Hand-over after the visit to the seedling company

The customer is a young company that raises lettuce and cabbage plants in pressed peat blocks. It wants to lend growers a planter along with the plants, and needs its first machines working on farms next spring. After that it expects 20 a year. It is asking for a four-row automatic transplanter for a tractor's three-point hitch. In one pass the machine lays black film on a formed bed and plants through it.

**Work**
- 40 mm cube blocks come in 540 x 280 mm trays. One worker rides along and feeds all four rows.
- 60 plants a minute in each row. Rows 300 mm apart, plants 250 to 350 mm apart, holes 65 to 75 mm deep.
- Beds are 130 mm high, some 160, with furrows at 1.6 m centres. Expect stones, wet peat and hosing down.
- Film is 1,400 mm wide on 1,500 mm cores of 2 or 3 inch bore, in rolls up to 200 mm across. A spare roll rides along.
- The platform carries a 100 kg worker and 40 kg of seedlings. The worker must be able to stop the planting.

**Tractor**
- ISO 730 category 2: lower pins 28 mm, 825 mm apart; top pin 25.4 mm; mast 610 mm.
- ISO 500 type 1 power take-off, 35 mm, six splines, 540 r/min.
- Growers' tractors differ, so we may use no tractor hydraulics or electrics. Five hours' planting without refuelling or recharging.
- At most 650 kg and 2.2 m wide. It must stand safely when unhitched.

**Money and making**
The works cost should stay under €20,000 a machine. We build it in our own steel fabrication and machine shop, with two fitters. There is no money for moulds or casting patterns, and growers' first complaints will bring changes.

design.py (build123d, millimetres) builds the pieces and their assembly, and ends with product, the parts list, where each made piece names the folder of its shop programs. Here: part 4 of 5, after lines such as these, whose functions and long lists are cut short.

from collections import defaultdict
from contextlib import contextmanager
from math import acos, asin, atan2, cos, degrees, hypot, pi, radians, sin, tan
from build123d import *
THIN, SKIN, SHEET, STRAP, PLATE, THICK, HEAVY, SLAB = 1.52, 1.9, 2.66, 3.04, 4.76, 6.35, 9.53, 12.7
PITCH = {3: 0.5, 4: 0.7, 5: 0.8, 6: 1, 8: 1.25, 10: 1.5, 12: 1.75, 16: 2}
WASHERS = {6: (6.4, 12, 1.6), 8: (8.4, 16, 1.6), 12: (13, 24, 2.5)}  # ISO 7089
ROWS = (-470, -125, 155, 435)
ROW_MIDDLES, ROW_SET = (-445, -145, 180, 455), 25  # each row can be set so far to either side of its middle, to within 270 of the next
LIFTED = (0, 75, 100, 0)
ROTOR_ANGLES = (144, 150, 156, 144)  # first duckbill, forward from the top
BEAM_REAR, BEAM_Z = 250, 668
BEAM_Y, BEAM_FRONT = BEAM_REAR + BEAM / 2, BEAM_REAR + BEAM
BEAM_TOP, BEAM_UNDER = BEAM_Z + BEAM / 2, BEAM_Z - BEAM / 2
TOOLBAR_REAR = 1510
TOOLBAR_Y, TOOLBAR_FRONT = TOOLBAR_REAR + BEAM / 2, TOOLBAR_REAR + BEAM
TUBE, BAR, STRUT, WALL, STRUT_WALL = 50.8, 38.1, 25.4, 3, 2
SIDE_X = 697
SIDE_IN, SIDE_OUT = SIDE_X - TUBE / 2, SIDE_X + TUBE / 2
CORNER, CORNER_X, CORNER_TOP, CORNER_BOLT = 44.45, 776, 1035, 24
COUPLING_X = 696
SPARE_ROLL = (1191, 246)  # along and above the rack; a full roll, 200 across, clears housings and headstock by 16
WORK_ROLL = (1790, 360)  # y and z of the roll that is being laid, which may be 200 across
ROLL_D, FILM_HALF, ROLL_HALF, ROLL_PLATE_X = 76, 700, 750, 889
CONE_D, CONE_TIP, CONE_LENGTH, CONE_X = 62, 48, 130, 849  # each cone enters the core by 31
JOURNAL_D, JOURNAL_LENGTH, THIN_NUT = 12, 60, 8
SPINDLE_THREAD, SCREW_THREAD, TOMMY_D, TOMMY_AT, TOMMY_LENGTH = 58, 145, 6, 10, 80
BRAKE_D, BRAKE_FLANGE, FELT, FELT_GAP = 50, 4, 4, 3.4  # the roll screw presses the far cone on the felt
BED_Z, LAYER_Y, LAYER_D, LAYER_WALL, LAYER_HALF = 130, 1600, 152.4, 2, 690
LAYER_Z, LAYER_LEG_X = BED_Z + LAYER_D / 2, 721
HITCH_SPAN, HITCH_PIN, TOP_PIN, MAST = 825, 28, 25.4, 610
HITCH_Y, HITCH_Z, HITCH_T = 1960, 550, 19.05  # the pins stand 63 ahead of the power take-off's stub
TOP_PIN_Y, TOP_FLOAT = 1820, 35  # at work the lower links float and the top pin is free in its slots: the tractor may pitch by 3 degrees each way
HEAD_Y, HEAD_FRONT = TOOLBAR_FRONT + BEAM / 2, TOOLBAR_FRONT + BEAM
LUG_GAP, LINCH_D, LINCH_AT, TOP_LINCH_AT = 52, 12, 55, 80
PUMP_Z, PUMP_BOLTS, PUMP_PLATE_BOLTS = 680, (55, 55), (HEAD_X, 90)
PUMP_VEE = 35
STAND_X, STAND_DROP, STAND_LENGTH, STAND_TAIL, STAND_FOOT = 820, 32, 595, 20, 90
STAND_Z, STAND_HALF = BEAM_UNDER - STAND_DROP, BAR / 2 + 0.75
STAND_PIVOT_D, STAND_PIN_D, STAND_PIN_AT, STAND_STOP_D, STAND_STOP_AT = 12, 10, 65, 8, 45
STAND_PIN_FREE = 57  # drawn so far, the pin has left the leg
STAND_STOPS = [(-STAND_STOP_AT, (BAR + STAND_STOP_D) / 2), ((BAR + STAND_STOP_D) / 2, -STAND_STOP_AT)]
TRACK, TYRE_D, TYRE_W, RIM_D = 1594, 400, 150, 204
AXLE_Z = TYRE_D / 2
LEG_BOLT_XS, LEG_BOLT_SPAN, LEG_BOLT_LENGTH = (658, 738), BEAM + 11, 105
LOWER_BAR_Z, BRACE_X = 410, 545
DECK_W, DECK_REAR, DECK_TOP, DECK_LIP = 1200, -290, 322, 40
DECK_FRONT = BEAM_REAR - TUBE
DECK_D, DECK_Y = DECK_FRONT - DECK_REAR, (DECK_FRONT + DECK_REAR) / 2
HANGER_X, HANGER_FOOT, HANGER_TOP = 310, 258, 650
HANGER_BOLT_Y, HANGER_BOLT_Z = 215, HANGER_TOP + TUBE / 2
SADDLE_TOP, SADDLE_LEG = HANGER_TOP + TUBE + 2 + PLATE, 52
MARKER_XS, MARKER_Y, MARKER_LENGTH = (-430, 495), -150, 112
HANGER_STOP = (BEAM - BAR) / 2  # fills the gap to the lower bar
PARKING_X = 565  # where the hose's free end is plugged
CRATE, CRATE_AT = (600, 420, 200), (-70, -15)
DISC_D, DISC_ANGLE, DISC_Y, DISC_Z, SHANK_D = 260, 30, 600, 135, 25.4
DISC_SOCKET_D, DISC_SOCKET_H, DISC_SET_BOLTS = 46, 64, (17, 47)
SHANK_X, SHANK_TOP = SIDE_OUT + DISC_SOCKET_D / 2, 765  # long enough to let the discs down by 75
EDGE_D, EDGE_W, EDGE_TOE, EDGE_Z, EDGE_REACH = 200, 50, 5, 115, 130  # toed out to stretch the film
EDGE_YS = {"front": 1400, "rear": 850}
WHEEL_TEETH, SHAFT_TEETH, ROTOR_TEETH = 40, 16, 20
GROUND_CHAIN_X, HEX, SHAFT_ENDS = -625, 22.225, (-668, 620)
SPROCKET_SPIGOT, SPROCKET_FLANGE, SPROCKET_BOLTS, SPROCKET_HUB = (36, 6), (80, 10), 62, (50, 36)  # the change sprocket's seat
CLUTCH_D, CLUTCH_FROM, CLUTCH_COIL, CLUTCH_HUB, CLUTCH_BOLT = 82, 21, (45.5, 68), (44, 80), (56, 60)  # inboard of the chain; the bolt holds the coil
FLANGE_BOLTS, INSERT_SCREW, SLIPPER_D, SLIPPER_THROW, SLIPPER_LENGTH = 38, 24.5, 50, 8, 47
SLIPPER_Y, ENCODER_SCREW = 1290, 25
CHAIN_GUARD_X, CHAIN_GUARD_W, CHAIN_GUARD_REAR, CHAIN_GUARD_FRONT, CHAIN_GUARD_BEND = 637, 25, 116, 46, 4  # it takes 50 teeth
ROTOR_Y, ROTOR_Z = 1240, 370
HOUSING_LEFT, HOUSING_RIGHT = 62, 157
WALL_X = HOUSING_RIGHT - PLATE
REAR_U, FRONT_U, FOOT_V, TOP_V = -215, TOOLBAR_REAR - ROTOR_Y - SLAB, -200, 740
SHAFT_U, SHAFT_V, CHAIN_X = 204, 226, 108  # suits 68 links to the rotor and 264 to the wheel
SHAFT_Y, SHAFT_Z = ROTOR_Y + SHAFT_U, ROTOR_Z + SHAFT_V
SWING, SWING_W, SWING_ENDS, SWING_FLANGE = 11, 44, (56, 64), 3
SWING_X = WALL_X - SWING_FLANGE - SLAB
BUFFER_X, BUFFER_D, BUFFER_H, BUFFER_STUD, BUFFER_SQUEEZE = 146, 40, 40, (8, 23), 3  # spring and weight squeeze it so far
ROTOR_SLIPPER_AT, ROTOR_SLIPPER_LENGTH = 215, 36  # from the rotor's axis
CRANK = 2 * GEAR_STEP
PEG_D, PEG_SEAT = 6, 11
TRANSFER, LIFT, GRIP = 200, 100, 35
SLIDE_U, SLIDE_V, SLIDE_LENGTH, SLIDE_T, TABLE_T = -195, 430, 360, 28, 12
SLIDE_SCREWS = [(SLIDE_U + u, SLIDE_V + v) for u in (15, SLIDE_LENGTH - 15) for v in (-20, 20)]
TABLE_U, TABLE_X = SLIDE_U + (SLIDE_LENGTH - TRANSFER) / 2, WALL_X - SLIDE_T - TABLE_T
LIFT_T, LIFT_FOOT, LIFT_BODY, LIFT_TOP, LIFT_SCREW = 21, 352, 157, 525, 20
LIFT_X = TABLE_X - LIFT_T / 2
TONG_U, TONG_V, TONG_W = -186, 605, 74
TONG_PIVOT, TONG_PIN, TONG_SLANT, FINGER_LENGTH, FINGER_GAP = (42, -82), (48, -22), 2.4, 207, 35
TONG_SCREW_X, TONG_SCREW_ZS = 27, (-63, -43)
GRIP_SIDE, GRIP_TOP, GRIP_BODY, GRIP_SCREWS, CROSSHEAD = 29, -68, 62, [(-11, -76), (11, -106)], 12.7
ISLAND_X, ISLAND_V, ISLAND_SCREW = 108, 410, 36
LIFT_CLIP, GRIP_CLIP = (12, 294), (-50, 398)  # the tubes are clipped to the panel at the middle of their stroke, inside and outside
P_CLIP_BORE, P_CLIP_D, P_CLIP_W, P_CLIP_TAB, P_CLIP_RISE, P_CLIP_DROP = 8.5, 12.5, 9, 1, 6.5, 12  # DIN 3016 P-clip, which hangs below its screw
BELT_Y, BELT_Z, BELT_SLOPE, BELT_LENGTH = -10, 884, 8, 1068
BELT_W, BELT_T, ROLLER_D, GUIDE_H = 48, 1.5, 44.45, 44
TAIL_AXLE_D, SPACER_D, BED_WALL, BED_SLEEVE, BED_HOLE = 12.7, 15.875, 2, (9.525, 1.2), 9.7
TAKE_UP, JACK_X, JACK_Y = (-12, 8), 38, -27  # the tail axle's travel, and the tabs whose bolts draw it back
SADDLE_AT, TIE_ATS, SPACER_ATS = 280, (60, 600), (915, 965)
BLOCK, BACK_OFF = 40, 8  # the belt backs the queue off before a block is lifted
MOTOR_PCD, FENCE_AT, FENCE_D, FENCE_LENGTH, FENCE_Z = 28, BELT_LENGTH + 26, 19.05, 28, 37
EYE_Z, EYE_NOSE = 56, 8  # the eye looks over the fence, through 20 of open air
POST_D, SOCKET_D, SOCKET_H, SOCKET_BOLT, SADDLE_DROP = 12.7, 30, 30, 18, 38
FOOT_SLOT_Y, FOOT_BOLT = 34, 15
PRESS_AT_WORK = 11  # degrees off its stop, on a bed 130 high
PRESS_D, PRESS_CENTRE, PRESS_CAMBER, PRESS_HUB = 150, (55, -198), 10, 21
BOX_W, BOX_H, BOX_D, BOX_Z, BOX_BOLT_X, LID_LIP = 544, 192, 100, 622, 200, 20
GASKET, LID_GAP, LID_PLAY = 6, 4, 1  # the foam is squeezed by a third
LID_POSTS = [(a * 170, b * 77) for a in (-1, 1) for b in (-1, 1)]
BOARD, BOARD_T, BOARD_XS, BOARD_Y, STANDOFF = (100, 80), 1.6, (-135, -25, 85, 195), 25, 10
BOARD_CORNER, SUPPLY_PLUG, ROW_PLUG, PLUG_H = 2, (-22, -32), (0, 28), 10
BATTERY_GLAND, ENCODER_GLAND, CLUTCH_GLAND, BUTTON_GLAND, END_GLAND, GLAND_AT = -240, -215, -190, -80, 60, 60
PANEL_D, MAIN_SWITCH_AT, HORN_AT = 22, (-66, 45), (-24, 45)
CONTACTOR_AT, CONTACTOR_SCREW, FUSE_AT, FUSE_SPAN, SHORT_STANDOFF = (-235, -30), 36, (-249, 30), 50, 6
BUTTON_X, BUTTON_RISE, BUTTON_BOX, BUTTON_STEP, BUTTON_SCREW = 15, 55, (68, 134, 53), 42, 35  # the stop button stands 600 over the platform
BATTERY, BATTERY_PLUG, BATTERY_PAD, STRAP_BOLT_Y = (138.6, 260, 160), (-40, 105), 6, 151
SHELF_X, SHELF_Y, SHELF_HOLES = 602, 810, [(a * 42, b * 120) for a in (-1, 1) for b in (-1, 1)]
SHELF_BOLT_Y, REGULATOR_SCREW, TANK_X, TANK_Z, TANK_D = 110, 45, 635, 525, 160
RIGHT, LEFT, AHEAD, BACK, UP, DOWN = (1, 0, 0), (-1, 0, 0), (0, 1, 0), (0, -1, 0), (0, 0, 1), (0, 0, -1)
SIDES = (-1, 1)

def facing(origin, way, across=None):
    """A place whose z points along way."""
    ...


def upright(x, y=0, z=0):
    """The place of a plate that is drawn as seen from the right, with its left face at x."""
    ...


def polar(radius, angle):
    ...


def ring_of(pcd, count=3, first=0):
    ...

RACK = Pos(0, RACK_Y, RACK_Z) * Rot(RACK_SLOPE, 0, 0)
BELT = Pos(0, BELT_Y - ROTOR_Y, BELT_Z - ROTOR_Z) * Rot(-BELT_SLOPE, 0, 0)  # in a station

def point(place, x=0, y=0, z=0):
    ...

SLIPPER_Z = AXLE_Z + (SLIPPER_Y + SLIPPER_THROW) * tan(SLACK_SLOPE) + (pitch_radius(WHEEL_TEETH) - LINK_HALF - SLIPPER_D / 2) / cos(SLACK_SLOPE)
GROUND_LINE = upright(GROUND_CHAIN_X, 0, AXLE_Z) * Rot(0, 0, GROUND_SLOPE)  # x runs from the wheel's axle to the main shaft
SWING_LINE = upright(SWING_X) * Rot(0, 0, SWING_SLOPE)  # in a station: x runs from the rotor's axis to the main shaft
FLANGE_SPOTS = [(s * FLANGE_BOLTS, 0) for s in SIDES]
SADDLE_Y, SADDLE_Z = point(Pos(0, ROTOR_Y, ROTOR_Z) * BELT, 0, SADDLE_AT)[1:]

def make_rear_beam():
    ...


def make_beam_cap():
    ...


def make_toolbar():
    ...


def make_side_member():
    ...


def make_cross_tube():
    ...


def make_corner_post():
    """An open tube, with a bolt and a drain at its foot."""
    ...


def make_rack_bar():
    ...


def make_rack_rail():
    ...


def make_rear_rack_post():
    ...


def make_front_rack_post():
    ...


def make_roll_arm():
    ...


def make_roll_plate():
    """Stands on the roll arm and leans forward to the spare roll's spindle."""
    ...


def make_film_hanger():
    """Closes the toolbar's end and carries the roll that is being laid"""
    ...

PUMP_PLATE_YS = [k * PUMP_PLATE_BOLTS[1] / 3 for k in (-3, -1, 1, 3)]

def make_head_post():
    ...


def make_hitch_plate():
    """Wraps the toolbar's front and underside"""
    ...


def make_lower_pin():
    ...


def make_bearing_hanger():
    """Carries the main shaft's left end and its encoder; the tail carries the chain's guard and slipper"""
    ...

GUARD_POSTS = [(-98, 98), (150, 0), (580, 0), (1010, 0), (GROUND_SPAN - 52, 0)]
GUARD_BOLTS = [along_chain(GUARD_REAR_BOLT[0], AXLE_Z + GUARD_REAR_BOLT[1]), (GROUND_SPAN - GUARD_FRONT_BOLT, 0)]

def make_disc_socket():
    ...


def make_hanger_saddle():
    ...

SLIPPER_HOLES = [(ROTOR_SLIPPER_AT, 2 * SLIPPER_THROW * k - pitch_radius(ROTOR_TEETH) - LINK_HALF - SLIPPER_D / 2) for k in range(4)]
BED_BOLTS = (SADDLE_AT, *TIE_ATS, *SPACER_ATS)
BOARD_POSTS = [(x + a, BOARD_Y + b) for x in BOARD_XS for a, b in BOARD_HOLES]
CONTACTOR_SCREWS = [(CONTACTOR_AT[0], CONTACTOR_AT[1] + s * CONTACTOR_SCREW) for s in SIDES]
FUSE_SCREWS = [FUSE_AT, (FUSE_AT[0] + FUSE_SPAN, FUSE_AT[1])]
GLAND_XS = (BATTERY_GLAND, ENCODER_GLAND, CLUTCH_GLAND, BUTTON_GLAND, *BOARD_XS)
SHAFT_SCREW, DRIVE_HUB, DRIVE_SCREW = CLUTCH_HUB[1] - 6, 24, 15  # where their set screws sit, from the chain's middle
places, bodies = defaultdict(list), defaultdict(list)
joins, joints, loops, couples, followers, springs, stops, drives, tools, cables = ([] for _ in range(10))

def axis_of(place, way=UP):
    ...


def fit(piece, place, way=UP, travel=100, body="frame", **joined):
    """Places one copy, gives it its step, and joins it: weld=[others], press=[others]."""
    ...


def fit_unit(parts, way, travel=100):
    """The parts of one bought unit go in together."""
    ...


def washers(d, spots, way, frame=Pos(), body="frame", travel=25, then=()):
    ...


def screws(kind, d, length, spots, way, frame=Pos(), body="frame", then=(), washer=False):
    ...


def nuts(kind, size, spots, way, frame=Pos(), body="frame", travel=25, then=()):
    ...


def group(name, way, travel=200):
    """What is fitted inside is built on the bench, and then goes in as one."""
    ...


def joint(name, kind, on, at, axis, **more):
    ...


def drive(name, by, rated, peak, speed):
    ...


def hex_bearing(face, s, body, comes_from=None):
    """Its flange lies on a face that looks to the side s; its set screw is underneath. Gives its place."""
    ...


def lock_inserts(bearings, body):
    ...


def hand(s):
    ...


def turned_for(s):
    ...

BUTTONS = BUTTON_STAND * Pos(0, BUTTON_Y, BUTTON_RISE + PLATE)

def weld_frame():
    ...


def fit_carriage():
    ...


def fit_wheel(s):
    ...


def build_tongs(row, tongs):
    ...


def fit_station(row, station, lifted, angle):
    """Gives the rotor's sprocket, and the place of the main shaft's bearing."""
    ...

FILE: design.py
def fit_conveyor(row, station, middle):
    belt, feed, tail, face = station * BELT, f"{row} feed", f"{row} tail roller", TUBE / 2 + SHEET
    x = station.position.X
    foot = Pos(x, SADDLE_Y, BEAM_TOP)
    with group(f"{row} foot", BACK, 120):
        plate = fit("Post foot", foot)
        fit("Post socket", foot * Pos(0, 0, THICK) * Rot(0, 0, -90), weld=[plate])
    screws("Bolt", 6, 14, [(middle - x + s * FOOT_BOLT, FOOT_SLOT_Y, THICK) for s in SIDES], UP, foot, then=[(0, 60, 0), (0, 0, 400)], washer=True)
    with group(f"{row} post", UP):
        saddle = fit("Conveyor saddle", Pos(x, SADDLE_Y, SADDLE_Z))
        fit("Conveyor post", facing((x, SADDLE_Y, SADDLE_Z - SADDLE_DROP), DOWN), DOWN, 20, weld=[saddle])
    screws("Bolt", 6, 10, [(0, -SPACER_D / 2 - 10, THICK + SOCKET_BOLT)], BACK, foot)
    with group(f"{row} conveyor", [(0, 0, 60), (0, -70, 0), (0, 0, 400)]):
        fit("Left side", belt * upright(-face))
        head = belt * upright(-face, BELT_LENGTH)
        motor = fit_unit([("Gearmotor", head, "frame"), ("Gearmotor shaft", head, feed)], LEFT, 40)
        screws("Button screw", 3, 8, [(*p, SHEET) for p in ring_of(MOTOR_PCD, 4, 45)], UP, head)
        driver = fit("Drive roller", belt * upright(0, BELT_LENGTH), RIGHT, 40, feed)
        screws("Set screw", 4, 16, [(-14, BELT_LENGTH + 19.5, 0)], AHEAD, belt, feed)
        fit("Conveyor bed", belt * facing((0, 0, 0), AHEAD), RIGHT, 60)
        fit_unit([("Bed sleeve", belt * upright(-TUBE / 2, y), "frame") for y in BED_BOLTS], RIGHT, 60)
        fit("Tail axle", belt * upright(0), RIGHT, 90)
        idler = fit("Tail roller", belt * upright(0), RIGHT, 80, tail)
        band = fit("Belt", belt * upright(0), RIGHT, 70)
        side = fit("Right side", belt * upright(TUBE / 2), RIGHT, 60)
        fit("Roller bush", belt * upright(face, BELT_LENGTH), RIGHT, 15, press=[side])
        screws("Bolt", 6, 65, [(-face, y, 0) for y in TIE_ATS], LEFT, belt)
        nuts("Lock nut", 6, [(face, y, 0) for y in TIE_ATS], RIGHT, belt, travel=15)
        nuts("Thin nut", 5, [(s * JACK_X, JACK_Y, 0) for s in SIDES], AHEAD, belt, travel=5, then=[(0, 0, 40)])
        screws("Bolt", 5, 45, [(s * JACK_X, JACK_Y - SHEET, 0) for s in SIDES], BACK, belt)
        fit("Block eye", belt * facing((0, FENCE_AT + SHEET, EYE_Z), AHEAD), axis_of(belt, AHEAD), 20)
        nuts("Thin nut", "8x1", [(0, FENCE_AT, EYE_Z)], BACK, belt, travel=15)
        fit("Fence", belt * facing((0, FENCE_AT, FENCE_Z), BACK), axis_of(belt, BACK), 35)
        screws("Bolt", 6, 14, [(0, FENCE_AT + SHEET, FENCE_Z)], AHEAD, belt)
    screws("Bolt", 6, 65, [(-face, y, 0) for y in SPACER_ATS], LEFT, belt)
    screws("Bolt", 6, 75, [(-face - 0.1 - PLATE, SADDLE_AT, 0)], LEFT, belt)
    nuts("Lock nut", 6, [(face + 0.1 + PLATE, SADDLE_AT, 0)], RIGHT, belt, travel=15)
    joint(feed, "hinge", "frame", point(belt, 0, BELT_LENGTH), LEFT)
    joint(tail, "hinge", "frame", point(belt), LEFT)
    couples.append({"follows": tail, "drive": feed, "between": [idler, driver], "belt": band})
    drive(feed, motor, 1.6, 1.9, 360)  # 0.4 N m through 5.18 to 1


ENCODER = facing((-SIDE_IN, SHAFT_Y, SHAFT_Z), LEFT)


CLUTCH = facing((GROUND_CHAIN_X, SHAFT_Y, SHAFT_Z), LEFT)
GUARD = GROUND_LINE * Pos(0, 0, -CHAIN_GUARD_X - GROUND_CHAIN_X)


def fit_chain_guard():
    with group("chain guard", [(25, 0, 0), (0, 0, -700)]):
        guard = fit("Chain guard", GUARD)
        posts = fit_unit([("Long standoff", GUARD * Pos(*p), "frame") for p in GUARD_POSTS], LEFT, 30)
        joins.extend([post, guard, "press"] for post in posts)
    for piece, spot, d, length in zip(("Guard spacer", "Front guard spacer"), GUARD_BOLTS, (8, 6), (70, 40)):
        fit(piece, GUARD * facing((*spot, 0), DOWN), DOWN, 90)
        screws("Bolt", d, length, [(*spot, THIN)], UP, GUARD, washer=True)


def fit_slipper(piece, place, length, bolt, way, body="frame"):
    """place: where its bolt enters the plate, with x toward the slipper's middle."""
    fit(piece, place * Pos(SLIPPER_THROW, 0), way, 60, body)
    fit("Slipper washer", place * Pos(0, 0, length), axis_of(place), 10, body)
    screws("Bolt", 6, bolt, [(0, 0, length + 1.6)], UP, place, body)


def fit_main_shaft(stations):
    """The shaft is threaded from the right through every bearing and sprocket. It takes its drive through a tooth clutch, which the stop button opens,
    and each row takes its own through a slip clutch. The shaft, the rotors and their chains run open, and the duckbills sweep to about 0.8 m from the platform: no machine may go out until mesh guards close them off."""
    wheels, bearings = zip(*stations)
    hanger = hex_bearing((THICK - SIDE_IN, SHAFT_Y, SHAFT_Z), 1, "main shaft")
    screws("Bolt", 8, 25, [(*p, 8) for p in FLANGE_SPOTS], UP, hanger)
    nuts("Lock nut", 8, [(*p, -THICK) for p in FLANGE_SPOTS], DOWN, hanger, travel=16)
    fit_chain_guard()
    hubs = [facing((row + CHAIN_X, SHAFT_Y, SHAFT_Z), LEFT) for row in ROWS]
    first, _ = fit_unit([("Shaft sprocket", CLUTCH, "main shaft"), ("Clutch coil", CLUTCH, "frame")], [(25, 0, 0), (0, 0, -150)])
    screws("Bolt", 6, 10, [(GROUND_CHAIN_X + CLUTCH_BOLT[0], TOOLBAR_REAR - 3, SHAFT_Z + CLUTCH_BOLT[1])], BACK)
    others = [fit("Drive sprocket", hub, DOWN, 100, "main shaft") for hub in hubs]
    fit("Main shaft", upright(0, SHAFT_Y, SHAFT_Z), RIGHT, 1400, "main shaft")
    lock_inserts([hanger, *bearings], "main shaft")
    screws("Set screw", 6, 10, [point(CLUTCH, 0, HEX / 2 + 10, -SHAFT_SCREW), *(point(hub, 0, HEX / 2 + 10, -DRIVE_SCREW) for hub in hubs)], DOWN, body="main shaft")
    joint("main shaft", "hinge", "frame", (0, SHAFT_Y, SHAFT_Z), LEFT)
    fit("Encoder magnet", facing((SHAFT_ENDS[0], SHAFT_Y, SHAFT_Z), LEFT), LEFT, 20, "main shaft")
    fit("Encoder", ENCODER, LEFT, 20)
    screws("Button screw", 4, 10, [(0, s * ENCODER_SCREW, 4) for s in SIDES], UP, ENCODER)
    fit_slipper("Chain slipper", upright(THICK - SIDE_IN, SLIPPER_Y, SLIPPER_Z), SLIPPER_LENGTH, 55, RIGHT)
    change = facing((GROUND_CHAIN_X, 0, AXLE_Z), LEFT)
    driver = fit("Wheel sprocket", change, [(19.1, 0, 0), (0, 0, -100)], body="left wheel")
    screws("Bolt", 8, 20, [(*p, -6) for p in ring_of(SPROCKET_BOLTS, first=90)], DOWN, change, "left wheel", then=[(10, 0, 0), (0, -200, 0)])
    links = fit("Ground chain", GROUND_LINE, "opened")
    couples.append({"follows": "main shaft", "drive": "left wheel", "ratio": WHEEL_TEETH / SHAFT_TEETH, "between": [first, driver], "belt": links})
    for k, (x, wheel, sprocket_copy) in enumerate(zip(ROWS, wheels, others), 1):
        line, swing = Pos(x, ROTOR_Y, ROTOR_Z) * SWING_LINE, f"row {k} swing"
        links = fit("Rotor chain", line * Pos(0, 0, CHAIN_X - SWING_X), "opened", body=swing)
        couples.append({"follows": f"row {k} rotor", "drive": "main shaft", "between": [wheel, sprocket_copy], "belt": links})
        fit_slipper("Rotor slipper", line * facing((*SLIPPER_HOLES[0], 0), DOWN), ROTOR_SLIPPER_LENGTH, 50, DOWN, swing)


def fit_chain_lid():
    fit("Chain lid", GUARD * Pos(0, 0, CHAIN_GUARD_W), [(2, 0, 0), (0, 0, -95), (25, 0, 0)])
    screws("Button screw", 4, 8, [(*p, CHAIN_GUARD_W + THIN) for p in GUARD_POSTS], UP, GUARD)

def fit_laying_roller():
    """It goes up between its legs with a bearing on each stub."""
    name, middle = "laying roller", upright(0, LAYER_Y, LAYER_Z)
    with group(name, DOWN, 100):
        shell = fit("Laying roller", middle, body=name)
        for s in SIDES:
            out = (s, 0, 0)
            seat = facing((s * (LAYER_HALF - HEAVY), LAYER_Y, LAYER_Z), out)
            with group(f"{hand(s)} roller end", out, 30):
                end = fit("Laying roller end", seat, body=name, weld=[shell])
                fit("Laying roller stub", seat, out, 30, name, weld=[end])
        bearings = [hex_bearing((s * LAYER_LEG_X, LAYER_Y, LAYER_Z), -s, name, s) for s in SIDES]
        lock_inserts(bearings, name)
    for place in bearings:
        screws("Bolt", 8, 30, [(*p, -HEAVY) for p in FLANGE_SPOTS], DOWN, place, washer=True)
        nuts("Lock nut", 8, [(*p, 8) for p in FLANGE_SPOTS], UP, place, travel=12, then=[(0, 0, -120)])
    joint(name, "hinge", "frame", point(middle), LEFT)


BOX = facing((0, BEAM_FRONT, BOX_Z), AHEAD)
PUMP = facing((0, HEAD_FRONT + THICK, PUMP_Z), AHEAD, LEFT)
BEAM_COUPLING = facing((COUPLING_X, BEAM_Y, BEAM_TOP), UP, BACK)
DECK_COUPLING = facing((PARKING_X, DECK_FRONT, DECK_TOP - 0.6 * DECK_LIP), AHEAD)


def fit_buttons():
    heads = [(head, BUTTONS * Pos(0, k * BUTTON_STEP, BUTTON_BOX[2]), "frame") for k, head in enumerate(("Stop button", "Start button", "Lead knob"), -1)]
    fit_unit([("Button box", BUTTONS, "frame"), *heads], axis_of(RACK))
    screws("Button screw", 4, 12, [(0, s * BUTTON_SCREW, -PLATE) for s in SIDES], DOWN, BUTTONS)


def fit_control_box():
    with group("control box", DOWN, 650):
        box = fit("Control box", BOX)
        for p in LID_POSTS:
            fit("Lid post", BOX * Pos(*p, SKIN), AHEAD, 110, weld=[box])
        posts = fit_unit([("Standoff", BOX * Pos(*p), "frame") for p in BOARD_POSTS], BACK, 15)
        posts += fit_unit([("Short standoff", BOX * Pos(*p), "frame") for p in CONTACTOR_SCREWS + FUSE_SCREWS], BACK, 15)
        joins.extend([post, box, "press"] for post in posts)
        fit_unit([("Row board", BOX * Pos(x, BOARD_Y, STANDOFF), "frame") for x in BOARD_XS], AHEAD, 130)
        screws("Button screw", 3, 6, [(*p, STANDOFF + BOARD_T) for p in BOARD_POSTS], UP, BOX)
        fit("Contactor", BOX * Pos(*CONTACTOR_AT, SHORT_STANDOFF), AHEAD, 130)
        fit("Fuse holder", BOX * Pos(*FUSE_AT, SHORT_STANDOFF), AHEAD, 130)
        screws("Button screw", 4, 8, [(*p, SHORT_STANDOFF + 4) for p in CONTACTOR_SCREWS + FUSE_SCREWS], UP, BOX)
        fit_unit([("Gland", BOX * facing((x, BOX_H / 2, GLAND_AT), AHEAD), "frame") for x in GLAND_XS], DOWN, 15)
        nuts("Thin nut", "12x1.5", [(x, BOX_H / 2 - SKIN, GLAND_AT) for x in GLAND_XS], BACK, BOX, travel=10)
        fit("Gland", BOX * facing((BOX_W / 2, END_GLAND, GLAND_AT), RIGHT), RIGHT, 15)
        nuts("Thin nut", "12x1.5", [(BOX_W / 2 - SKIN, END_GLAND, GLAND_AT)], LEFT, BOX, travel=10)
        for piece, p in (("Main switch", MAIN_SWITCH_AT), ("Horn", HORN_AT)):
            fit(piece, BOX * facing((BOX_W / 2, *p), RIGHT), RIGHT, 45)
            fit("Panel nut", BOX * facing((BOX_W / 2 - SKIN, *p), LEFT), LEFT, 45)
    screws("Bolt", 6, 10, [(s * BOX_BOLT_X, BOX_Z - BEAM_Z, SKIN) for s in SIDES], UP, BOX, then=[(0, 105, 0), (0, 0, -700)])
    with group("box lid", [(0, 30, 0), (0, 0, -600)]):
        lid = fit("Box lid", top := BOX * facing((0, 0, BOX_D + LID_GAP + SKIN), DOWN))
        fit("Lid gasket", BOX * facing((0, 0, BOX_D + LID_GAP), DOWN), BACK, 30, glue=[lid])
    screws("Button screw", 5, 12, [(*p, 0) for p in LID_POSTS], DOWN, top)


def fit_supplies():
    for s in SIDES:
        shelf = Pos(s * SHELF_X, SHELF_Y, BEAM_UNDER - THICK) * turned_for(s)
        top = shelf * Pos(0, 0, THICK)
        fit("Shelf", shelf, [(0, 0, -35), (s * 400, 0, 0)])
        screws("Bolt", 6, 14, [(SIDE_X - SHELF_X, b * SHELF_BOLT_Y, 0) for b in SIDES], DOWN, shelf)
        if s < 0:
            fit("Battery", top, UP, 500)
            with group("battery strap", UP, 500):
                strap = fit("Battery strap", top)
                fit("Battery pad", top * Pos(0, 0, BATTERY[2] - BATTERY_PAD / 3), DOWN, 200, glue=[strap])
            screws("Bolt", 6, 10, [(0, b * STRAP_BOLT_Y, STRAP) for b in SIDES], UP, top)
        else:
            fit("Air receiver", shelf, [(0, 0, -10), (400, 0, 0)])
            screws("Bolt", 8, 16, [(*p, 0) for p in SHELF_HOLES], UP, top)
            fit("Regulator", top, [(0, -30, 10), (0, 0, 500)])
            screws("Bolt", 6, 12, [(0, b * REGULATOR_SCREW, 5) for b in SIDES], UP, top)
    with group("compressor", AHEAD):
        fit("Compressor plate", PUMP * Pos(0, 0, -THICK))
        fit_unit([("Compressor", PUMP, "frame"), ("Compressor shaft", PUMP, "power take-off")], AHEAD)
        screws("Bolt", 8, 20, [(a * PUMP_BOLTS[0], b * PUMP_BOLTS[1], -THICK) for a in SIDES for b in SIDES], DOWN, PUMP)
    screws("Bolt", 6, 14, [(s * PUMP_PLATE_BOLTS[0], y, 0) for s in SIDES for y in PUMP_PLATE_YS], UP, PUMP)
    joint("power take-off", "hinge", "frame", point(PUMP, z=140), AHEAD)
    fit("Hose coupling", BEAM_COUPLING, UP, 14)


def fit_platform():
    with group("platform", BACK):
        deck = fit("Platform", facing((0, DECK_Y, DECK_TOP), DOWN, LEFT))
        rail = fit("Platform rail", upright(0, DECK_REAR + STRAP + STRUT / 2, DECK_TOP - STRAP - STRUT / 2), DOWN, 60, weld=[deck])
        for s, peg_x in zip(SIDES, MARKER_XS):
            arm = fit("Platform arm", facing((s * HANGER_X, DECK_FRONT, DECK_TOP - STRAP - TUBE / 2), BACK), DOWN, 60, weld=[deck, rail])
            hanger = fit("Hanger", Pos(s * HANGER_X, BEAM_REAR - TUBE / 2, HANGER_FOOT), AHEAD, 60, weld=[arm])
            fit("Hanger stop", Pos(s * HANGER_X, BEAM_REAR + HANGER_STOP / 2, LOWER_BAR_Z), AHEAD, 30, weld=[hanger])
            fit("Hanger head", facing((s * HANGER_X, BEAM_REAR, HANGER_BOLT_Z), BACK), UP, 60, weld=[hanger])
            under = facing((peg_x, MARKER_Y, DECK_TOP - STRAP), DOWN)
            foot = fit("Peg foot", under, DOWN, 60, weld=[deck])
            fit("Marker peg", under, DOWN, 60, weld=[foot])
        fit("Hose coupling", DECK_COUPLING, AHEAD, 15)
        nuts("Thin nut", "12x1.5", [(0, 0, -STRAP)], DOWN, DECK_COUPLING, travel=12)
    for s in SIDES:
        cheek = TUBE / 2 + 0.4 + PLATE
        screws("Bolt", 10, 80, [(s * (HANGER_X + cheek), HANGER_BOLT_Y, HANGER_BOLT_Z)], (s, 0, 0))
        nuts("Lock nut", 10, [(s * (HANGER_X - cheek), HANGER_BOLT_Y, HANGER_BOLT_Z)], (-s, 0, 0))
        nuts("Thin nut", 8, [(s * HANGER_X, BEAM_REAR - 45, SADDLE_TOP)], UP)
        screws("Bolt", 8, 12, [(s * HANGER_X, BEAM_REAR - 45, HANGER_TOP + TUBE + 12)], UP)
        screws("Bolt", 6, 16, [(s * CORNER_X, BEAM_Y - CORNER / 2, BEAM_TOP + CORNER_BOLT)], BACK)
    fit("Crate", Pos(*CRATE_AT, DECK_TOP), [(0, 0, 20), (0, -600, 0)], rests=[deck])


def fit_shank(s, name, y, z, angle, spindle, wheel, reach):
    """A disc or wheel on a shank, which its socket holds at any height and angle."""
    way = 90 + s * (90 - angle)
    hub = facing((s * SHANK_X, y, z), (*polar(1, way), 0), UP)
    with group(name, DOWN, 160):
        fit("Disc shank", Pos(s * SHANK_X, y, z) * Rot(0, 0, way))
        fit_unit([(spindle, hub, "frame"), (wheel, hub * Pos(0, 0, reach), name)], axis_of(hub), 60)
        nuts("Lock nut", 12, [(0, 0, -SHANK_D / 2)], DOWN, hub)
    levels = [BEAM_UNDER + 6 + bolt for bolt in DISC_SET_BOLTS]
    nuts("Thin nut", 10, [(s * (SHANK_X + DISC_SOCKET_D / 2), y, level) for level in levels], (s, 0, 0))
    screws("Bolt", 10, 20, [(s * (SHANK_X + SHANK_D / 2 + 20), y, level) for level in levels], (s, 0, 0))
    joint(name, "hinge", "frame", point(hub, z=reach or 30), axis_of(hub))


def fit_stand(s):
    """Drawn folded for work. Let down and pinned, the two stands and the wheels carry the unhitched machine."""
    name, inward, out, half = f"{hand(s)} stand", (-s, 0, 0), (s, 0, 0), STAND_HALF + HEAVY
    pivot = Pos(s * STAND_X, TOOLBAR_Y, STAND_Z)
    cheek = f"Stand cheek-{2 if s < 0 else 3}"
    with group(name, DOWN, 110):
        leg = fit("Stand leg", pivot * facing((0, 0, 0), BACK), body=name)
        fit("Stand foot", pivot * facing((0, THICK - STAND_LENGTH, 0), BACK), BACK, 30, name, weld=[leg])
    screws("Bolt", STAND_PIVOT_D, 80, [(-s * half, 0, 0)], inward, pivot, then=[(-s * 70, 0, 0), (0, 0, -150), (0, 400, 0)])
    nuts("Lock nut", STAND_PIVOT_D, [(s * half, 0, 0)], out, pivot, travel=23)
    ways = ([(-s * 61, 0, 0), (0, 0, -150)], [(-s * 135, 0, 0), (0, 0, -100), (0, 400, 0)])
    ends = [fit("Stand stop", pivot * facing((-s * 30, *p), out), way, press=[cheek]) for p, way in zip(STAND_STOPS, ways)]
    pin = fit("Stand pin", seat := pivot * facing((s * half, -STAND_PIN_AT, 0), out), out, 68, f"{name} pin")
    joint(f"{name} pin", "slide", "frame", point(seat), out, range=[0, 68], comes_out=True)
    joint(name, "hinge", "frame", point(pivot), RIGHT, range=[0, 90], after={f"{name} pin": STAND_PIN_FREE}, holds_by=[pin, leg])
    stops.extend({"joint": name, "at": at, "between": [leg, end]} for at, end in zip((0, 90), ends))


def fit_roll(name, line, way):
    at = lambda x, along: line * facing((x, 0, 0), along)
    shoulder = CONE_X + WASHERS[12][2]
    fit("Roll spindle", at(CONE_X + FELT_GAP, LEFT), LEFT, 70)
    felt = fit("Brake felt", at(CONE_X + FELT_GAP, LEFT), LEFT, 70)
    with group(name, [(-JOURNAL_LENGTH - 2, 0, 0), tuple(Vector(way) * 300)]):
        roll = fit("Film roll", line * upright(0), body=name)
        cone = fit("Stepped cone", at(CONE_X, LEFT), RIGHT, 35, name, press=[roll])
    fit("Stepped cone", at(-CONE_X, RIGHT), [(-35, 0, 0), tuple(Vector(way) * 300)], body=name, press=[roll])
    washers(12, [(-CONE_X, 0, 0)], LEFT, line, travel=5, then=[tuple(Vector(way) * 300)])
    screw = fit("Roll screw", at(-shoulder, RIGHT), LEFT, 120)
    for s in SIDES:
        nuts("Thin nut", 16, [(s * (ROLL_PLATE_X + SLAB), 0, 0)], (s, 0, 0), line, travel=SCREW_THREAD)
    fit("Tommy bar", line * facing((TOMMY_AT - shoulder - SCREW_THREAD, -TOMMY_LENGTH / 2, 0), AHEAD), axis_of(line, AHEAD), 60, press=[screw])
    joint(name, "hinge", "frame", point(line), RIGHT, holds_by=[felt, cone])


def fit_hitch_pins():
    top = upright(-LUG_GAP / 2 - HEAVY, TOP_PIN_Y, HITCH_Z + MAST)
    pins = [("Lower pin-1", (-HITCH_SPAN / 2 - LINCH_AT, HITCH_Y, HITCH_Z - HITCH_PIN / 2)), ("Lower pin-2", (HITCH_SPAN / 2 + LINCH_AT, HITCH_Y, HITCH_Z - HITCH_PIN / 2)),
            (fit("Top pin", top, LEFT, 110), point(top, 0, -TOP_PIN / 2, TOP_LINCH_AT))]
    for pin, underside in pins:
        place = Pos(underside) * Pos(0, 0, HITCH_PIN) * turned_for(1 if underside[0] > 0 else -1)
        _, ring = fit_unit([("Linchpin", place, "frame"), ("Linchpin ring", place, "frame")], UP, 50)
        joins.append([ring, pin, "snap"])


def build():
    """Gives the two tyres."""
    stations = [(f"row {k}", Pos(x, ROTOR_Y, ROTOR_Z)) for k, x in enumerate(ROWS, 1)]
    weld_frame()
    fit_buttons()
    fit_carriage()
    tyres = [fit_wheel(s) for s in SIDES]
    fit_control_box()
    fit_main_shaft([fit_station(*station, lifted, angle) for station, lifted, angle in zip(stations, LIFTED, ROTOR_ANGLES)])
    for (row, station), lifted, middle in zip(stations, LIFTED, ROW_MIDDLES):
        fit_conveyor(row, station, middle)
        tongs = station * Pos(0, TONG_U, TONG_V + lifted)
        with group(f"{row} tongs", [(0, -6, 0), (0, 0, 400)]):
            build_tongs(row, tongs)
        screws("Button screw", 4, 10, [(TONG_SCREW_X, THICK + PLATE, z) for z in TONG_SCREW_ZS], AHEAD, tongs, f"{row} lift", then=[(0, 25, 0), (0, 0, 400)])
    fit_supplies()
    fit_platform()
    fit_chain_lid()
    fit_laying_roller()
    for s in SIDES:
        fit_shank(s, f"{hand(s)} disc", DISC_Y, DISC_Z, DISC_ANGLE, "Disc spindle", "Covering disc", 0)
        for which, y in EDGE_YS.items():
            fit_shank(s, f"{hand(s)} {which} edge wheel", y, EDGE_Z, EDGE_TOE, "Edge spindle", "Edge wheel", EDGE_REACH)
        fit_stand(s)
    fit_roll("spare roll", RACK * Pos(0, *SPARE_ROLL), UP)
    fit_roll("film roll", Pos(0, *WORK_ROLL), AHEAD)
    fit_hitch_pins()
    return tyres


# ---------------------------------------------------------------- cables and tubes
def lead(d, finish, first, last, *spots, frame=Pos(), moving=None):
    """Through these spots, leaving and arriving along first and last; moving: the body that the last spot rides on."""
    spots = [Vector(point(frame, *p)) for p in spots]
    pulls = [(b - a) / (b - a).length ** 2 for a, b in zip(spots, spots[1:])]
    ways = [axis_of(frame, first), *(tuple((a + b).normalized()) for a, b in zip(pulls, pulls[1:])), axis_of(frame, last)]
    holders = ["frame"] * (len(spots) - 1) + [moving or "frame"]
    cables.append({"d": d, "finish": finish, "through": [[body, tuple(p), way] for body, p, way in zip(holders, spots, ways)]})


def through_gland(x):
    return [point(BOX, x, BOX_H / 2 + below, GLAND_AT) for below in (-12, -6, 22, 28)]


def wire_station(row, x, lifted, board_x, outlet_y):
    station, under, top = Pos(x, ROTOR_Y, ROTOR_Z), ISLAND_V - 28, ISLAND_V + 28
    port = lambda k, back: (ISLAND_X + 18 * k, REAR_U - back, top)
    plug = point(BOX, board_x + ROW_PLUG[0], BOARD_Y + ROW_PLUG[1], STANDOFF + BOARD_T + PLUG_H)
    lead(7, BLACK, AHEAD, UP, plug, *through_gland(board_x), ((7 * board_x + x + 96) / 8, 440, 445), (x + 84, 760, 520), (x + 82, 965, 660), point(station, 96, -245, under))
    lead(8, BLUE, LEFT, UP, (SHELF_X - 30, outlet_y, 664), (SHELF_X - 80, outlet_y + 10, 664), (x + 54 + 90 * (x < 400), 920 + 40 * (x < 400), 668), (x + 112, 1002, 705), point(station, 116, -232, under))
    lead(5, BLACK, DOWN, UP, (84, -232, under), (58, -230, 322), (-45, -210, 300), point(BELT, -80, BELT_LENGTH, -21), frame=station)
    eye = point(BELT, 0, FENCE_AT + SHEET + 14, EYE_Z)
    lead(3, BLACK, DOWN, axis_of(BELT, BACK), (84, -262, under), (56, -250, 335), (24, -170, 325), (4, -114, 376), eye, frame=station)
    lead(3, BLACK, RIGHT, UP, (HOUSING_RIGHT + 14, -CRANK, 0), (194, -150, 40), (184, -195, 235), (154, -255, 312), (132, -258, under), frame=station)
    middle, nose = LIFT_CLIP[0], TONG_U + THICK + GRIP_SIDE
    inside, outside = HOUSING_LEFT + SKIN + P_CLIP_RISE, HOUSING_LEFT - P_CLIP_RISE
    clipped = lambda x, clip, above: [(x, clip[0] + s * P_CLIP_W / 2, clip[1] + above) for s in SIDES]
    for k in (0, 1):
        lead(4, WHITE, UP, DOWN, port(k, 44), (103 + 4 * k, -248, 488 + 8 * k), (100 + 4 * k, -214, 494 + 8 * k), (124, -192 + 8 * k, 494 + 8 * k), (138, -185 + 13 * k, SLIDE_V + 30), frame=station)
        lead(3, BLACK, UP, AHEAD, port(k, 32), (104, -232, 470 + 6 * k), (106, -208, 474 + 6 * k), (130, -186, 474 + 6 * k), (144, -155, 468 + 6 * k), *[(145, -110, 474), (145, 20, 472)] * k,
             (WALL_X - 7, TABLE_U + k * TRANSFER - 11, SLIDE_V + 32.5), frame=station)
        # The lift's and the grip's tubes are clipped at the middle of the transfer stroke, and roll with it in a loop
        lead(4, WHITE, UP, BACK, port(-1, 20 + 24 * k), (86, -228 - 14 * k, 462 + 14 * k), (80, -208, 468 + 12 * k), (76, -180 + 10 * k, 430), (76 + 6 * k, -150, 325 - 12 * k), (76 + 6 * k, -90, 300 - 12 * k),
             *clipped(inside + 1, LIFT_CLIP, 2 - 4 * k), (86, middle + 55 + 14 * k, 352), (LIFT_X, middle, 400 + 20 * k), (LIFT_X, TABLE_U + 27, 400 + 20 * k), frame=station, moving=f"{row} transfer")
        lead(4, WHITE, UP, BACK, port(k, 20), (114 + 12 * k, -242, 494 + 7 * k), (80, -247, 512 + 7 * k), (50, -234 - 6 * k, 475), (52, -190, 415 - 8 * k), *clipped(outside, GRIP_CLIP, 2 - 4 * k),
             (44, 50 + 12 * k, 430), (24, 30, 485 + 30 * k), (0, nose, TONG_V + lifted - 122 + 40 * k), frame=station, moving=f"{row} lift")
    lead(3.5, BLACK, UP, BACK, port(-1, 32), (90, -235, 468), (86, -208, 474), (70, -175, 430), (70, -150, 320), (70, -90, 294), *clipped(inside - 2.5, LIFT_CLIP, 0), (78, middle + 48, 340),
         (LIFT_X - 12.5, middle, 378), (LIFT_X - 12.5, TABLE_U + 20, 378), frame=station, moving=f"{row} transfer")


def wire():
    plug_top, top = STANDOFF + BOARD_T + PLUG_H, SHORT_STANDOFF + 62
    terminal = lambda a, b: (CONTACTOR_AT[0] + a, CONTACTOR_AT[1] + b, top)
    fuse = lambda a: (FUSE_AT[0] + a, FUSE_AT[1], top)
    fuse_end = lambda depth: (FUSE_AT[0] + FUSE_SPAN - 6, FUSE_AT[1], depth)
    for k, (x, lifted, board_x) in enumerate(zip(ROWS, LIFTED, BOARD_XS)):
        wire_station(f"row {k + 1}", x, lifted, board_x, SHELF_Y - 22 + 14 * k)
        plug = lambda a, b: (board_x + SUPPLY_PLUG[0] + 2.1 * a, BOARD_Y + SUPPLY_PLUG[1] + 2.75 * b, plug_top)
        for pole, colour in enumerate((RED_WIRE, BLACK)):
            lead(2.8, colour, RIGHT, DOWN, (CONTACTOR_AT[0] + 22, -50 + 6 * k, 40 + 10 * pole), (board_x - 45, -35 - 6 * k, 52 + 6 * pole), plug(-1, 1 - 2 * pole), frame=BOX)
        lead(3, WHITE, RIGHT, DOWN, fuse_end(44 + 5 * k), *[(earlier - 15, 20, 48 + 5 * k) for earlier in BOARD_XS[:k]], (board_x - 38, 6, 52 + 3 * k), plug(1, 0), frame=BOX)
    x, y, z = -SHELF_X - BATTERY_PLUG[0], SHELF_Y - BATTERY_PLUG[1], BEAM_UNDER + BATTERY[2] + 12
    lead(6.5, BLACK, UP, UP, (x, y, z), (x, y - 35, z + 36), (x + 4, y - 72, z - 5), (-540, 610, 680), (-450, 560, 480), (-270, 440, 440), *through_gland(BATTERY_GLAND)[::-1], point(BOX, BATTERY_GLAND, FUSE_AT[1] + 8, GLAND_AT))
    lead(5, BLACK, BACK, UP, point(ENCODER, -20.5, 0, 14), (-690, 1280, 606), (-690, 1000, 608), (-660, 640, 590), (-460, 520, 490), (-245, 430, 450),
         *through_gland(ENCODER_GLAND)[::-1], point(BOX, ENCODER_GLAND, FUSE_AT[1] + 8, GLAND_AT))
    lead(5, BLACK, BACK, LEFT, point(CLUTCH, -CLUTCH_D / 2, 0, -CLUTCH_BOLT[0]), (-572, 1280, 594), (-578, 1000, 575), (-560, 720, 535), (-430, 530, 462), (-218, 424, 432),
         *through_gland(CLUTCH_GLAND)[::-1], point(BOX, CLUTCH_GLAND, 36, 70), point(BOX, CLUTCH_GLAND, 8, 66), point(BOX, CONTACTOR_AT[0] + 22, -7, 58))
    lead(7, BLACK, axis_of(RACK, AHEAD), LEFT, point(BUTTONS, 0, BUTTON_BOX[1] / 2, 22), (8, 476, 830), (-20, 460, 660), (-55, 452, 500), (-72, 415, 460),
         *through_gland(BUTTON_GLAND)[::-1], point(BOX, -112, 34, 74), point(BOX, -165, 34, 44), point(BOX, *fuse_end(32)))
    for s, colour in zip(SIDES, (BLACK, RED_WIRE)):
        lead(2.8, colour, UP, DOWN, fuse(14 + 4 * s), (CONTACTOR_AT[0] + 7 * s, 8, 86), terminal(10 * s, 15), frame=BOX)
        lead(2.8, colour, UP, DOWN, fuse(24 + 2 * s), (CONTACTOR_AT[0] + 10 + 3 * s, -8, 92), terminal(8 * s, -15), frame=BOX)
        for at, inside, wire_colour, tap in ((MAIN_SWITCH_AT, 40, RED_WIRE, 32), (HORN_AT, 30, colour, 39)):
            lead(2.8, wire_colour, UP, RIGHT, fuse(tap + 2 * s), (tap - 225 + 2 * s, 0, 88), (-140, at[0] + 12 + 3 * s, 84), (150, at[0] + 12 + 3 * s, 70), (BOX_W / 2 - inside, at[0] + 5 * s, at[1]), frame=BOX)
    outlet = [point(BOX, BOX_W / 2 + out, END_GLAND, GLAND_AT) for out in (-12, -6, 22, 28)]
    lead(5, WHITE, RIGHT, DOWN, point(BOX, CONTACTOR_AT[0] + 22, -20, 58), point(BOX, -120, -22, 78), point(BOX, 130, 10, 78), point(BOX, 225, 50, 64), *outlet,
         (335, 384, 546), (382, 380, 538), (425, 380, 562), (450, 385, 604), (466, 420, 670), (500, 510, 722), (570, 700, 780), (SHELF_X, SHELF_Y - 23, BEAM_UNDER + 92))
    head, side = Vector(polar(202, 90 + PUMP_VEE)), (*polar(1, 180 + PUMP_VEE), 0)
    lead(12, BLACK, axis_of(PUMP, side), BACK, point(PUMP, *(head + Vector(side) * 50 + Vector(0, 0, 80))), (330, 1725, 760), (570, 1640, 750), (645, 1500, 730), (650, 1230, 610), (TANK_X, SHELF_Y + 170, TANK_Z))
    lead(10, BLUE, BACK, AHEAD, (TANK_X, SHELF_Y - 230, TANK_Z), (622, 528, 572), (606, 570, 645), (SHELF_X, SHELF_Y - 32, BEAM_UNDER + 42))
    lead(8, BLUE, LEFT, BACK, (SHELF_X - 30, SHELF_Y - 22, 682), (528, 748, 690), (535, 690, 700), (600, 500, 728), (690, 360, 722), point(BEAM_COUPLING, -9, 0, 14))
    count = 6 * 16 - 2  # the coiled hose, six spots to a turn
    middles = [Vector(744 - 126 * t ** 1.8, 184, 772 - 430 * t - 34 * (t ** 30 + (1 - t) ** 40)) for t in (k / count for k in range(count + 1))]
    coil = [tuple(middle + Vector(polar(30, 180 + 60 * k))) for k, middle in enumerate(middles)]
    lead(8, "#e02a25 plastic", BACK, LEFT, point(BEAM_COUPLING, 26, 0, 14), (713, 200, 734), *coil, point(DECK_COUPLING, 26, 0, 14))


def show():
    """The lift's upper half runs with the transfer, so at the drives' speeds the strokes take 0.84 s of the 1 s that 60 plants a minute leave."""
    spacing = pi * TYRE_D * SHAFT_TEETH / WHEEL_TEETH / 2
    belt_turn = 360 / (pi * (ROLLER_D + 2 * BELT_T))
    # share of a cycle, lift, transfer, grip, belt travel
    cycle = [(0.12, LIFT / 2, 0, 0, -BACK_OFF), (0.29, LIFT, TRANSFER, 0, BLOCK / 2), (0.09, LIFT, TRANSFER, GRIP, BLOCK * 0.75),
             (0.29, LIFT / 2, 0, GRIP, BLOCK), (0.12, 0, 0, GRIP, BLOCK), (0.09, 0, 0, 0, BLOCK)]
    frames, done = [], 0
    for plant in range(3):
        for share, lift, transfer, grip, fed in cycle:
            share += 0.59 * (not frames)
            done += share
            way = done * spacing
            rolled = lambda d: round(way / (pi * d) * 360, 1)
            move = {"roll": way, "film roll": -rolled(ROLL_D), "laying roller": rolled(LAYER_D), "power take-off": 360 * done}
            move |= {f"{hand(s)} {name}": s * rolled(d) for s in SIDES for name, d in (("disc", DISC_D), *((f"{which} edge wheel", EDGE_D) for which in EDGE_YS))}
            for k, lifted in enumerate(LIFTED, 1):
                move |= {f"row {k} lift": lift - lifted, f"row {k} transfer": transfer, f"row {k} grip": grip, f"row {k} feed": (plant * BLOCK + fed) * belt_turn}
                move |= {f"row {k} press arm": PRESS_AT_WORK} | {f"row {k} {hand(s)} press wheel": -s * rolled(PRESS_D) for s in SIDES}
            move["row 4 swing"] = SWING * (len(frames) in (7, 8))
            frames.append({"move": move, "seconds": round(1.8 * share, 2), "steady": True})
    return frames


# ---------------------------------------------------------------- materials and what is bought
GREY, RED, ZINC = "#46535f paint", "#e8432f paint", "zinc steel"
BLACK, WHITE, BLUE, RED_WIRE = "black rubber", "#ebe6dc plastic", "#2c4f7c plastic", "#b02020 plastic"
S235, S355, STAINLESS, ALLOY, FOLDING_ALLOY = "mild steel S235", "structural steel S355", "stainless steel 304", "aluminium 6061-T6", "aluminium 5052-H32"
MADE = {
    (S235, GREY): ["Rear beam", "Beam cap", "Toolbar", "Side member", "Cross tube", "Corner post", "Rack bar", "Rack rail", "Rear rack post", "Front rack post", "Roll arm", "Roll plate",
                   "Film hanger", "Head post", "Head gusset", "Head bar", "Top lug", "Compressor plate", "Shelf", "Bearing hanger", "Disc socket", "Post socket",
                   "Leg gusset", "Wheel hub", "Platform arm", "Hanger", "Hanger head", "Hanger saddle", "Platform rail", "Press arm", "Press yoke", "Marker peg",
                   "Post foot", "Hanger stop", "Press stub", "Battery strap", "Peg foot", "Stand cheek", "Stand leg", "Stand foot", "Button stand", "Laying roller", "Laying roller end"],
    (S235, "#6f767d paint"): ["Platform", "Mudguard", "Mudguard stay"],
    (S235, "#2e3b47 paint"): ["Control box", "Box lid", "Lid post", "Chain guard"],
    (S235, RED): ["Rear band", "Front band", "Panel post", "Side panel", "Press boss", "Tube hood", "Clamp ledge", "Bearing lug", "Swing boss", "Buffer seat"],
    (S235, ZINC): ["Brace", "Hub spacer", "Axle collar", "Conveyor saddle", "Conveyor post", "Guard spacer", "Front guard spacer", "Sprocket hub"],
    (S355, GREY): ["Lower pin", "Hitch plate", "Leg", "Leg sleeve", "Lower bar", "Wheel arm", "Leg plate", "Clamp strap", "Laying roller leg", "Laying roller stub", "Swing arm", "Swing journal"],
    (S355, RED): ["Housing plate", "Clamp plate"],
    (S355, ZINC): ["Lift arm"],
    ("steel C45", GREY): ["Disc shank"],
    ("steel C45", ZINC): ["Top pin", "Main shaft", "Wheel axle", "Rotor axle", "Roll spindle", "Roll screw"],
    ("steel C45", "blackened steel"): ["Gear", "Idler"],
    ("stainless steel 420", STAINLESS): ["Cam", "Front jaw", "Rear jaw", "Roller pin", "Cam roller", "Left finger", "Right finger"],
    (STAINLESS, STAINLESS): ["Cup wall", "Cup skirt", "Cup axle", "Tail axle"],
    (ALLOY, "aluminium"): ["Rotor case", "Rotor lid", "Tong plate", "Crosshead", "Conveyor bed", "Drive roller", "Conveyor spacer", "Bed sleeve", "Fence"],
    (FOLDING_ALLOY, "aluminium"): ["Left side", "Right side"],
    (FOLDING_ALLOY, "#2e3b47 paint"): ["Chain lid"],
    ("phosphor bronze", "bronze"): ["Finger boss"],
    ("acetal (POM)", "black plastic"): ["Stepped cone", "Chain slipper", "Rotor slipper", "Tail roller"],
    ("PETG", "dark grey plastic"): ["Chute"],
    ("spring steel", ZINC): ["Jaw spring", "Press spring", "Swing spring"],
    ("FR4", "green"): ["Row board"],
}


def thread(male, d, start, end, pitch=None):
    return {"male": male, "d": d, "pitch": pitch or PITCH[d], "from": start, "to": end}


def tapped(d, spots, start, end):
    return [thread(False, d, (*p, start), (*p, end)) for p in spots]


def unit(name, finish, grams, threads=(), **more):
    return {"bought": name, "finish": finish, "grams": grams, **({"threads": threads} if threads else {}), **more}


def stud(d, length, pitch=None):
    return [thread(True, d, (0, 0, 0), (0, 0, -length), pitch)]


WHEEL = "implement wheel 16x6.00-8, ribbed, 25 mm pinned hub"
DISC = "covering disc 260 on a sealed hub"
EDGE = "edge wheel 200 x 50 on a sealed stub spindle"
HEX_BEARING = "flange bearing, 7/8 inch hexagon bore"
RODLESS = "guided rodless air cylinder 16 x 200 with a reed switch at each end"
TWIN_ROD = "twin-rod air cylinder 16 x 100 with reed switches at the foot and at half stroke"
COMPACT = "compact air cylinder 16 x 35"
STEPPER = "NEMA 17 stepper motor 24 V 1.2 A with 5.18:1 planetary gearbox"
PRESSER = "press wheel 150 x 34 on a sealed stub spindle"
AIR_PUMP = "twin-cylinder power take-off air compressor 400 L/min 8 bar with unloader"
CONTROLS = "control station 68 x 134 x 53, wired to one cable: latching emergency stop, start button, contact blocks 24 V 6 A, 10 kohm potentiometer"
LINCHPIN = "linchpin 11 x 38 with spring clip"
TOOTH_CLUTCH = "sprocket 08B, 16 teeth, on an electromagnetic tooth clutch 24 V 20 W 160 N m with suppressor diode, 7/8 inch hexagon bore"
BOUGHT = {
    "Tyre": unit(WHEEL, "#2b2926 rubber", 3600, material="rubber"),
    "Rim": unit(WHEEL, "dark grey paint", 2400),
    "Covering disc": unit(DISC, "#77675b paint", 1700),
    "Disc spindle": unit(DISC, ZINC, 120, [thread(True, 12, (0, 0, -10), (0, 0, -30))]),
    "Edge wheel": unit(EDGE, "black rubber", 1100),
    "Edge spindle": unit(EDGE, ZINC, 600, [thread(True, 12, (0, 0, -10), (0, 0, -30))]),

    "Stand pin": unit("ball detent pin 10 x 60 with knob", ZINC, 65),
    "Stand stop": unit("spring pin ISO 8752 8 x 60", "blackened steel", 14),
    "Tommy bar": unit("spring pin ISO 8752 6 x 80", "blackened steel", 11),
    "Brake felt": unit("felt washer 13 x 50 x 4", "dark grey plastic", 3, material="felt"),
    "Film roll": unit("roll of black mulch film, 1400 wide, on a 2 inch core 1500 long", "#24282c plastic", 3100, material="HDPE"),
    "Crate": unit("vegetable crate 600 x 420 x 200", "#12a9e6 plastic", 1400, prop=True, material="PP"),
    "Linchpin": unit(LINCHPIN, ZINC, 34),
    "Linchpin ring": unit(LINCHPIN, ZINC, 4, material="spring steel", flexible=True),
    "Wheel sprocket": unit("bolt-on sprocket 08B, 40 teeth, bore 36", "blackened steel", 1150),
    "Shaft sprocket": unit(TOOTH_CLUTCH, "blackened steel", 1350, [thread(False, 6, (0, 22, -SHAFT_SCREW), (0, HEX / 2, -SHAFT_SCREW))]),
    "Clutch coil": unit(TOOTH_CLUTCH, ZINC, 650),
    "Drive sprocket": unit("sprocket 08B, 20 teeth, on a friction slip clutch set to 30 N m, 7/8 inch hexagon bore", "blackened steel", 950, [thread(False, 6, (0, 22, -DRIVE_SCREW), (0, HEX / 2, -DRIVE_SCREW))]),
    "Rotor sprocket": unit("bolt-on sprocket 08B, 20 teeth", "blackened steel", 580),
    "Ground chain": unit("roller chain ISO 606 08B, 264 links", "steel", 2300),
    "Rotor chain": unit("roller chain ISO 606 08B, 68 links", "steel", 600),
    "Bearing flange": unit(HEX_BEARING, "dark grey paint", 280),
    "Bearing insert": unit(HEX_BEARING, "steel", 150, [thread(False, 5, (0, 17, INSERT_SCREW), (0, HEX / 2, INSERT_SCREW))]),
    "Wheel pin": unit("spring pin ISO 8752 6 x 40", "blackened steel", 6),
    "Sprocket pin": unit("spring pin ISO 8752 6 x 50", "blackened steel", 7),
    "Key": unit("parallel key DIN 6885 A 5 x 5 x 14", "steel", 2),
    "Idler bush": unit("sintered bronze bush 10 x 14 x 16", "bronze", 8, material="sintered bronze"),
    "Roller bush": unit("flanged polymer bush 10 x 12 x 4", "#d9c970 plastic", 1, material="acetal (POM)"),
    "Jaw bush": unit("flanged polymer bush 6 x 8 x 4", "dark grey plastic", 0.2, material="acetal (POM)"),
    "Cam bush": unit("wrapped steel-backed PTFE bush 6 x 8 x 6", "bronze", 1),
    "End washer": unit("washer DIN 9021 M8", ZINC, 6),
    "Jaw pin": unit("grooved clevis pin 6 x 82, 78.5 to the groove, stainless", STAINLESS, 19),
    "Jaw post": unit("headed spring anchor post M6 x 20", STAINLESS, 9, stud(PEG_D, 12)),
    "Arm post": unit("headed spring anchor post M8 x 26", ZINC, 17, stud(8, 9)),
    "Housing post": unit("headed spring anchor post M8 x 38", ZINC, 22, stud(8, 11)),
    "Press bush": unit("flanged sintered bronze bush 16 x 20 x 38", "bronze", 31, material="sintered bronze"),
    "Swing bush": unit("flanged sintered bronze bush 40 x 46 x 40", "bronze", 115, material="sintered bronze"),
    "Swing clip": unit("circlip DIN 471 40 x 1.75", "blackened steel", 6, material="spring steel", flexible=True),
    "Swing post": unit("shoulder screw ISO 7379 12 x 40, M10", ZINC, 60, stud(10, 16)),
    "Swing anchor": unit("shoulder screw ISO 7379 12 x 30, M10", ZINC, 50, stud(10, 16)),
    "Swing buffer": unit("rubber buffer 40 x 40, 60 Shore A, with steel end plates and one stud M8 x 23", BLACK, 100, stud(*BUFFER_STUD), material="rubber"),
    "U-bolt": unit("square U-bolt M10, class 8.8, 77 x 105 inside", GREY, 180,
                   [thread(True, 10, (0, s * LEG_BOLT_SPAN / 2, 40 - LEG_BOLT_LENGTH), (0, s * LEG_BOLT_SPAN / 2, -LEG_BOLT_LENGTH)) for s in SIDES]),
    "Slipper washer": unit("washer DIN 9021 M6", ZINC, 3),
    "Grommet": unit("rubber grommet for a 40 x 60 window", BLACK, 5, material="rubber"),
    "Tube clip": unit("rubber-lined P-clip DIN 3016, 8 x 9, for M4", ZINC, 3),
    "Lid gasket": unit("self-adhesive EPDM foam tape 10 x 6", BLACK, 12, material="foam"),
    "Battery pad": unit("self-adhesive EPDM foam pad 40 x 240 x 6", BLACK, 8, material="foam"),
    "Finger pivot": unit("shoulder screw ISO 7379 6 x 12, M5", STAINLESS, 6, stud(5, 9.5)),
    "Finger pin": unit("shoulder screw M4, 5.5 x 20, stainless 420, hardened and ground", STAINLESS, 5, stud(4, 6)),
    "Stop screw": unit("shoulder screw ISO 7379 10 x 12, M8", ZINC, 22, stud(8, 13)),
    "Transfer barrel": unit(RODLESS, "aluminium", 900, tapped(5, [(u - SLIDE_U, v - SLIDE_V) for u, v in SLIDE_SCREWS], 0, -10)),
    "Transfer table": unit(RODLESS, "aluminium", 170, tapped(4, [(0, s * LIFT_SCREW) for s in SIDES], -SLIDE_T - TABLE_T, 11 - SLIDE_T - TABLE_T)),
    "Lift body": unit(TWIN_ROD, "aluminium", 330),
    "Lift rods": unit(TWIN_ROD, "steel", 190, tapped(4, [(0, s * 12) for s in SIDES], LIFT_TOP - LIFT_FOOT, LIFT_TOP - LIFT_FOOT - 10)),
    "Grip body": unit(COMPACT, "aluminium", 105),
    "Grip rod": unit(COMPACT, "steel", 28, [thread(True, 5, (0, 0, TONG_PIN[1] - CROSSHEAD / 2), (0, 0, TONG_PIN[1] - CROSSHEAD / 2 + 12))]),
    "Valve island": unit("valve island, three 5/2 valves 24 V 1 W with throttles and a junction for motor and switches", "#b9b28f plastic", 420),
    "Rotor switch": unit("inductive switch M12, 24 V NPN, 4 mm range", "brass", 45, stud(12, 30, 1)),
    "Block eye": unit("photoelectric switch M8, 24 V NPN, background suppressed beyond 25 mm", "brass", 18, stud(8, SHEET + EYE_NOSE, 1)),
    "Encoder": unit("on-axis magnetic encoder, 128 pulses, 24 V NPN", "black plastic", 60),
    "Encoder magnet": unit("magnet carrier M6 for an on-axis encoder", ZINC, 6, stud(6, 9)),
    "Gearmotor": unit(STEPPER, "#3a3d40 paint", 470, tapped(3, ring_of(MOTOR_PCD, 4, 45), 0, -8)),
    "Gearmotor shaft": unit(STEPPER, "steel", 17),
    "Belt": unit("endless PVC conveyor belt 48 x 1.5 x 2270", "#16604c rubber", 190, material="rubber"),
    "Press wheel": unit(PRESSER, "black rubber", 620),
    "Press spindle": unit(PRESSER, ZINC, 110, tapped(8, [(0, 0)], PRESS_HUB, 4)),
    "Compressor": unit(AIR_PUMP, "#26292c paint", 22000, tapped(8, [(a * PUMP_BOLTS[0], b * PUMP_BOLTS[1]) for a in SIDES for b in SIDES], 0, 18)),
    "Compressor shaft": unit(AIR_PUMP, "steel", 1400),
    "Air receiver": unit("air receiver 7 L 11 bar with check valve, relief valve and drain", "#26292c paint", 4800, tapped(8, SHELF_HOLES, 0, -16)),
    "Regulator": unit("filter regulator 0.5 MPa with gauge, 24 V 2 W soft-start dump valve and five outlets", "#3a3d40 paint", 750),
    "Hose coupling": unit("self-sealing elbow air coupling, M12 x 1.5 stem", "brass", 55, stud(12, 10, 1.5)),
    "Battery": unit("lithium battery 24 V 40 Ah with protection board, thermistor and plug", "black plastic", 8500),
    "Contactor": unit("two-pole contactor 24 V 20 A with a holding contact", "grey plastic", 240),
    "Fuse holder": unit("terminal block with a 10 A blade fuse in the battery's plus", "black plastic", 70),
    "Button box": unit(CONTROLS, "#3a3d40 plastic", 230, tapped(4, [(0, s * BUTTON_SCREW) for s in SIDES], 0, 10)),
    "Stop button": unit(CONTROLS, "red plastic", 35),
    "Start button": unit(CONTROLS, "#1f6b3a plastic", 20),
    "Lead knob": unit(CONTROLS, "black plastic", 25),
    "Main switch": unit("rotary switch 22 mm, 24 V 20 A", "black plastic", 50, stud(PANEL_D, 12, 1.5)),
    "Horn": unit("panel buzzer 22 mm, 24 V 1 W, 100 dB", "black plastic", 25, stud(PANEL_D, 12, 1.5)),
    "Panel nut": unit("ring nut M22 x 1.5", "black plastic", 3, [thread(False, PANEL_D, (0, 0, 0), (0, 0, 5), 1.5)]),
    **{f"{ring} ring {size}": {"bought": f"BEARING {size}-2RS"} for ring in ("Inner", "Outer") for size in (6003, 6205)},
    "Idler pin": {"bought": "ISO2338 10x40"},
    "Pin clip": {"bought": "DIN6799 5", "finish": ZINC},
    "Standoff": {"bought": f"STANDOFF M3x{STANDOFF}"},
    "Short standoff": {"bought": f"STANDOFF M4x{SHORT_STANDOFF}"},
    "Long standoff": {"bought": f"STANDOFF M4x{CHAIN_GUARD_W}"},
    "Clinch nut": {"bought": "CLINCH M4"},
    "Gland": {"bought": "GLAND M12"},
}


def copies(piece, shape):
    return [place * shape for place in places[piece]]


if __name__ == "__main__":
    tyres = build()
    assembly = Compound(children=[
        *copies("Rear beam", make_rear_beam()),  # Rear beam
        *copies("Side member", make_side_member()),  # Side member
        *copies("Toolbar", make_toolbar()),  # Toolbar
        *copies("Cross tube", make_cross_tube()),  # Cross tube
        *copies("Bearing hanger", make_bearing_hanger()),  # Bearing hanger
        *copies("Beam cap", make_beam_cap()),  # Beam cap
        *copies("Corner post", make_corner_post()),  # Corner post
        *copies("Hanger saddle", make_hanger_saddle()),  # Hanger saddle
        *copies("Disc socket", make_disc_socket()),  # Disc socket
        *copies("Film hanger", make_film_hanger()),  # Film hanger
        *copies("Rear rack post", make_rear_rack_post()),  # Rear rack post
        *copies("Front rack post", make_front_rack_post()),  # Front rack post
        *copies("Rack rail", make_rack_rail()),  # Rack rail
        *copies("Roll arm", make_roll_arm()),  # Roll arm
        *copies("Roll plate", make_roll_plate()),  # Roll plate
        *copies("Head post", make_head_post()),  # Head post
        *copies("Hitch plate", make_hitch_plate()),  # Hitch plate
        *copies("Lower pin", make_lower_pin()),  # Lower pin
        *copies("Rack bar", make_rack_bar()),  # Rack bar
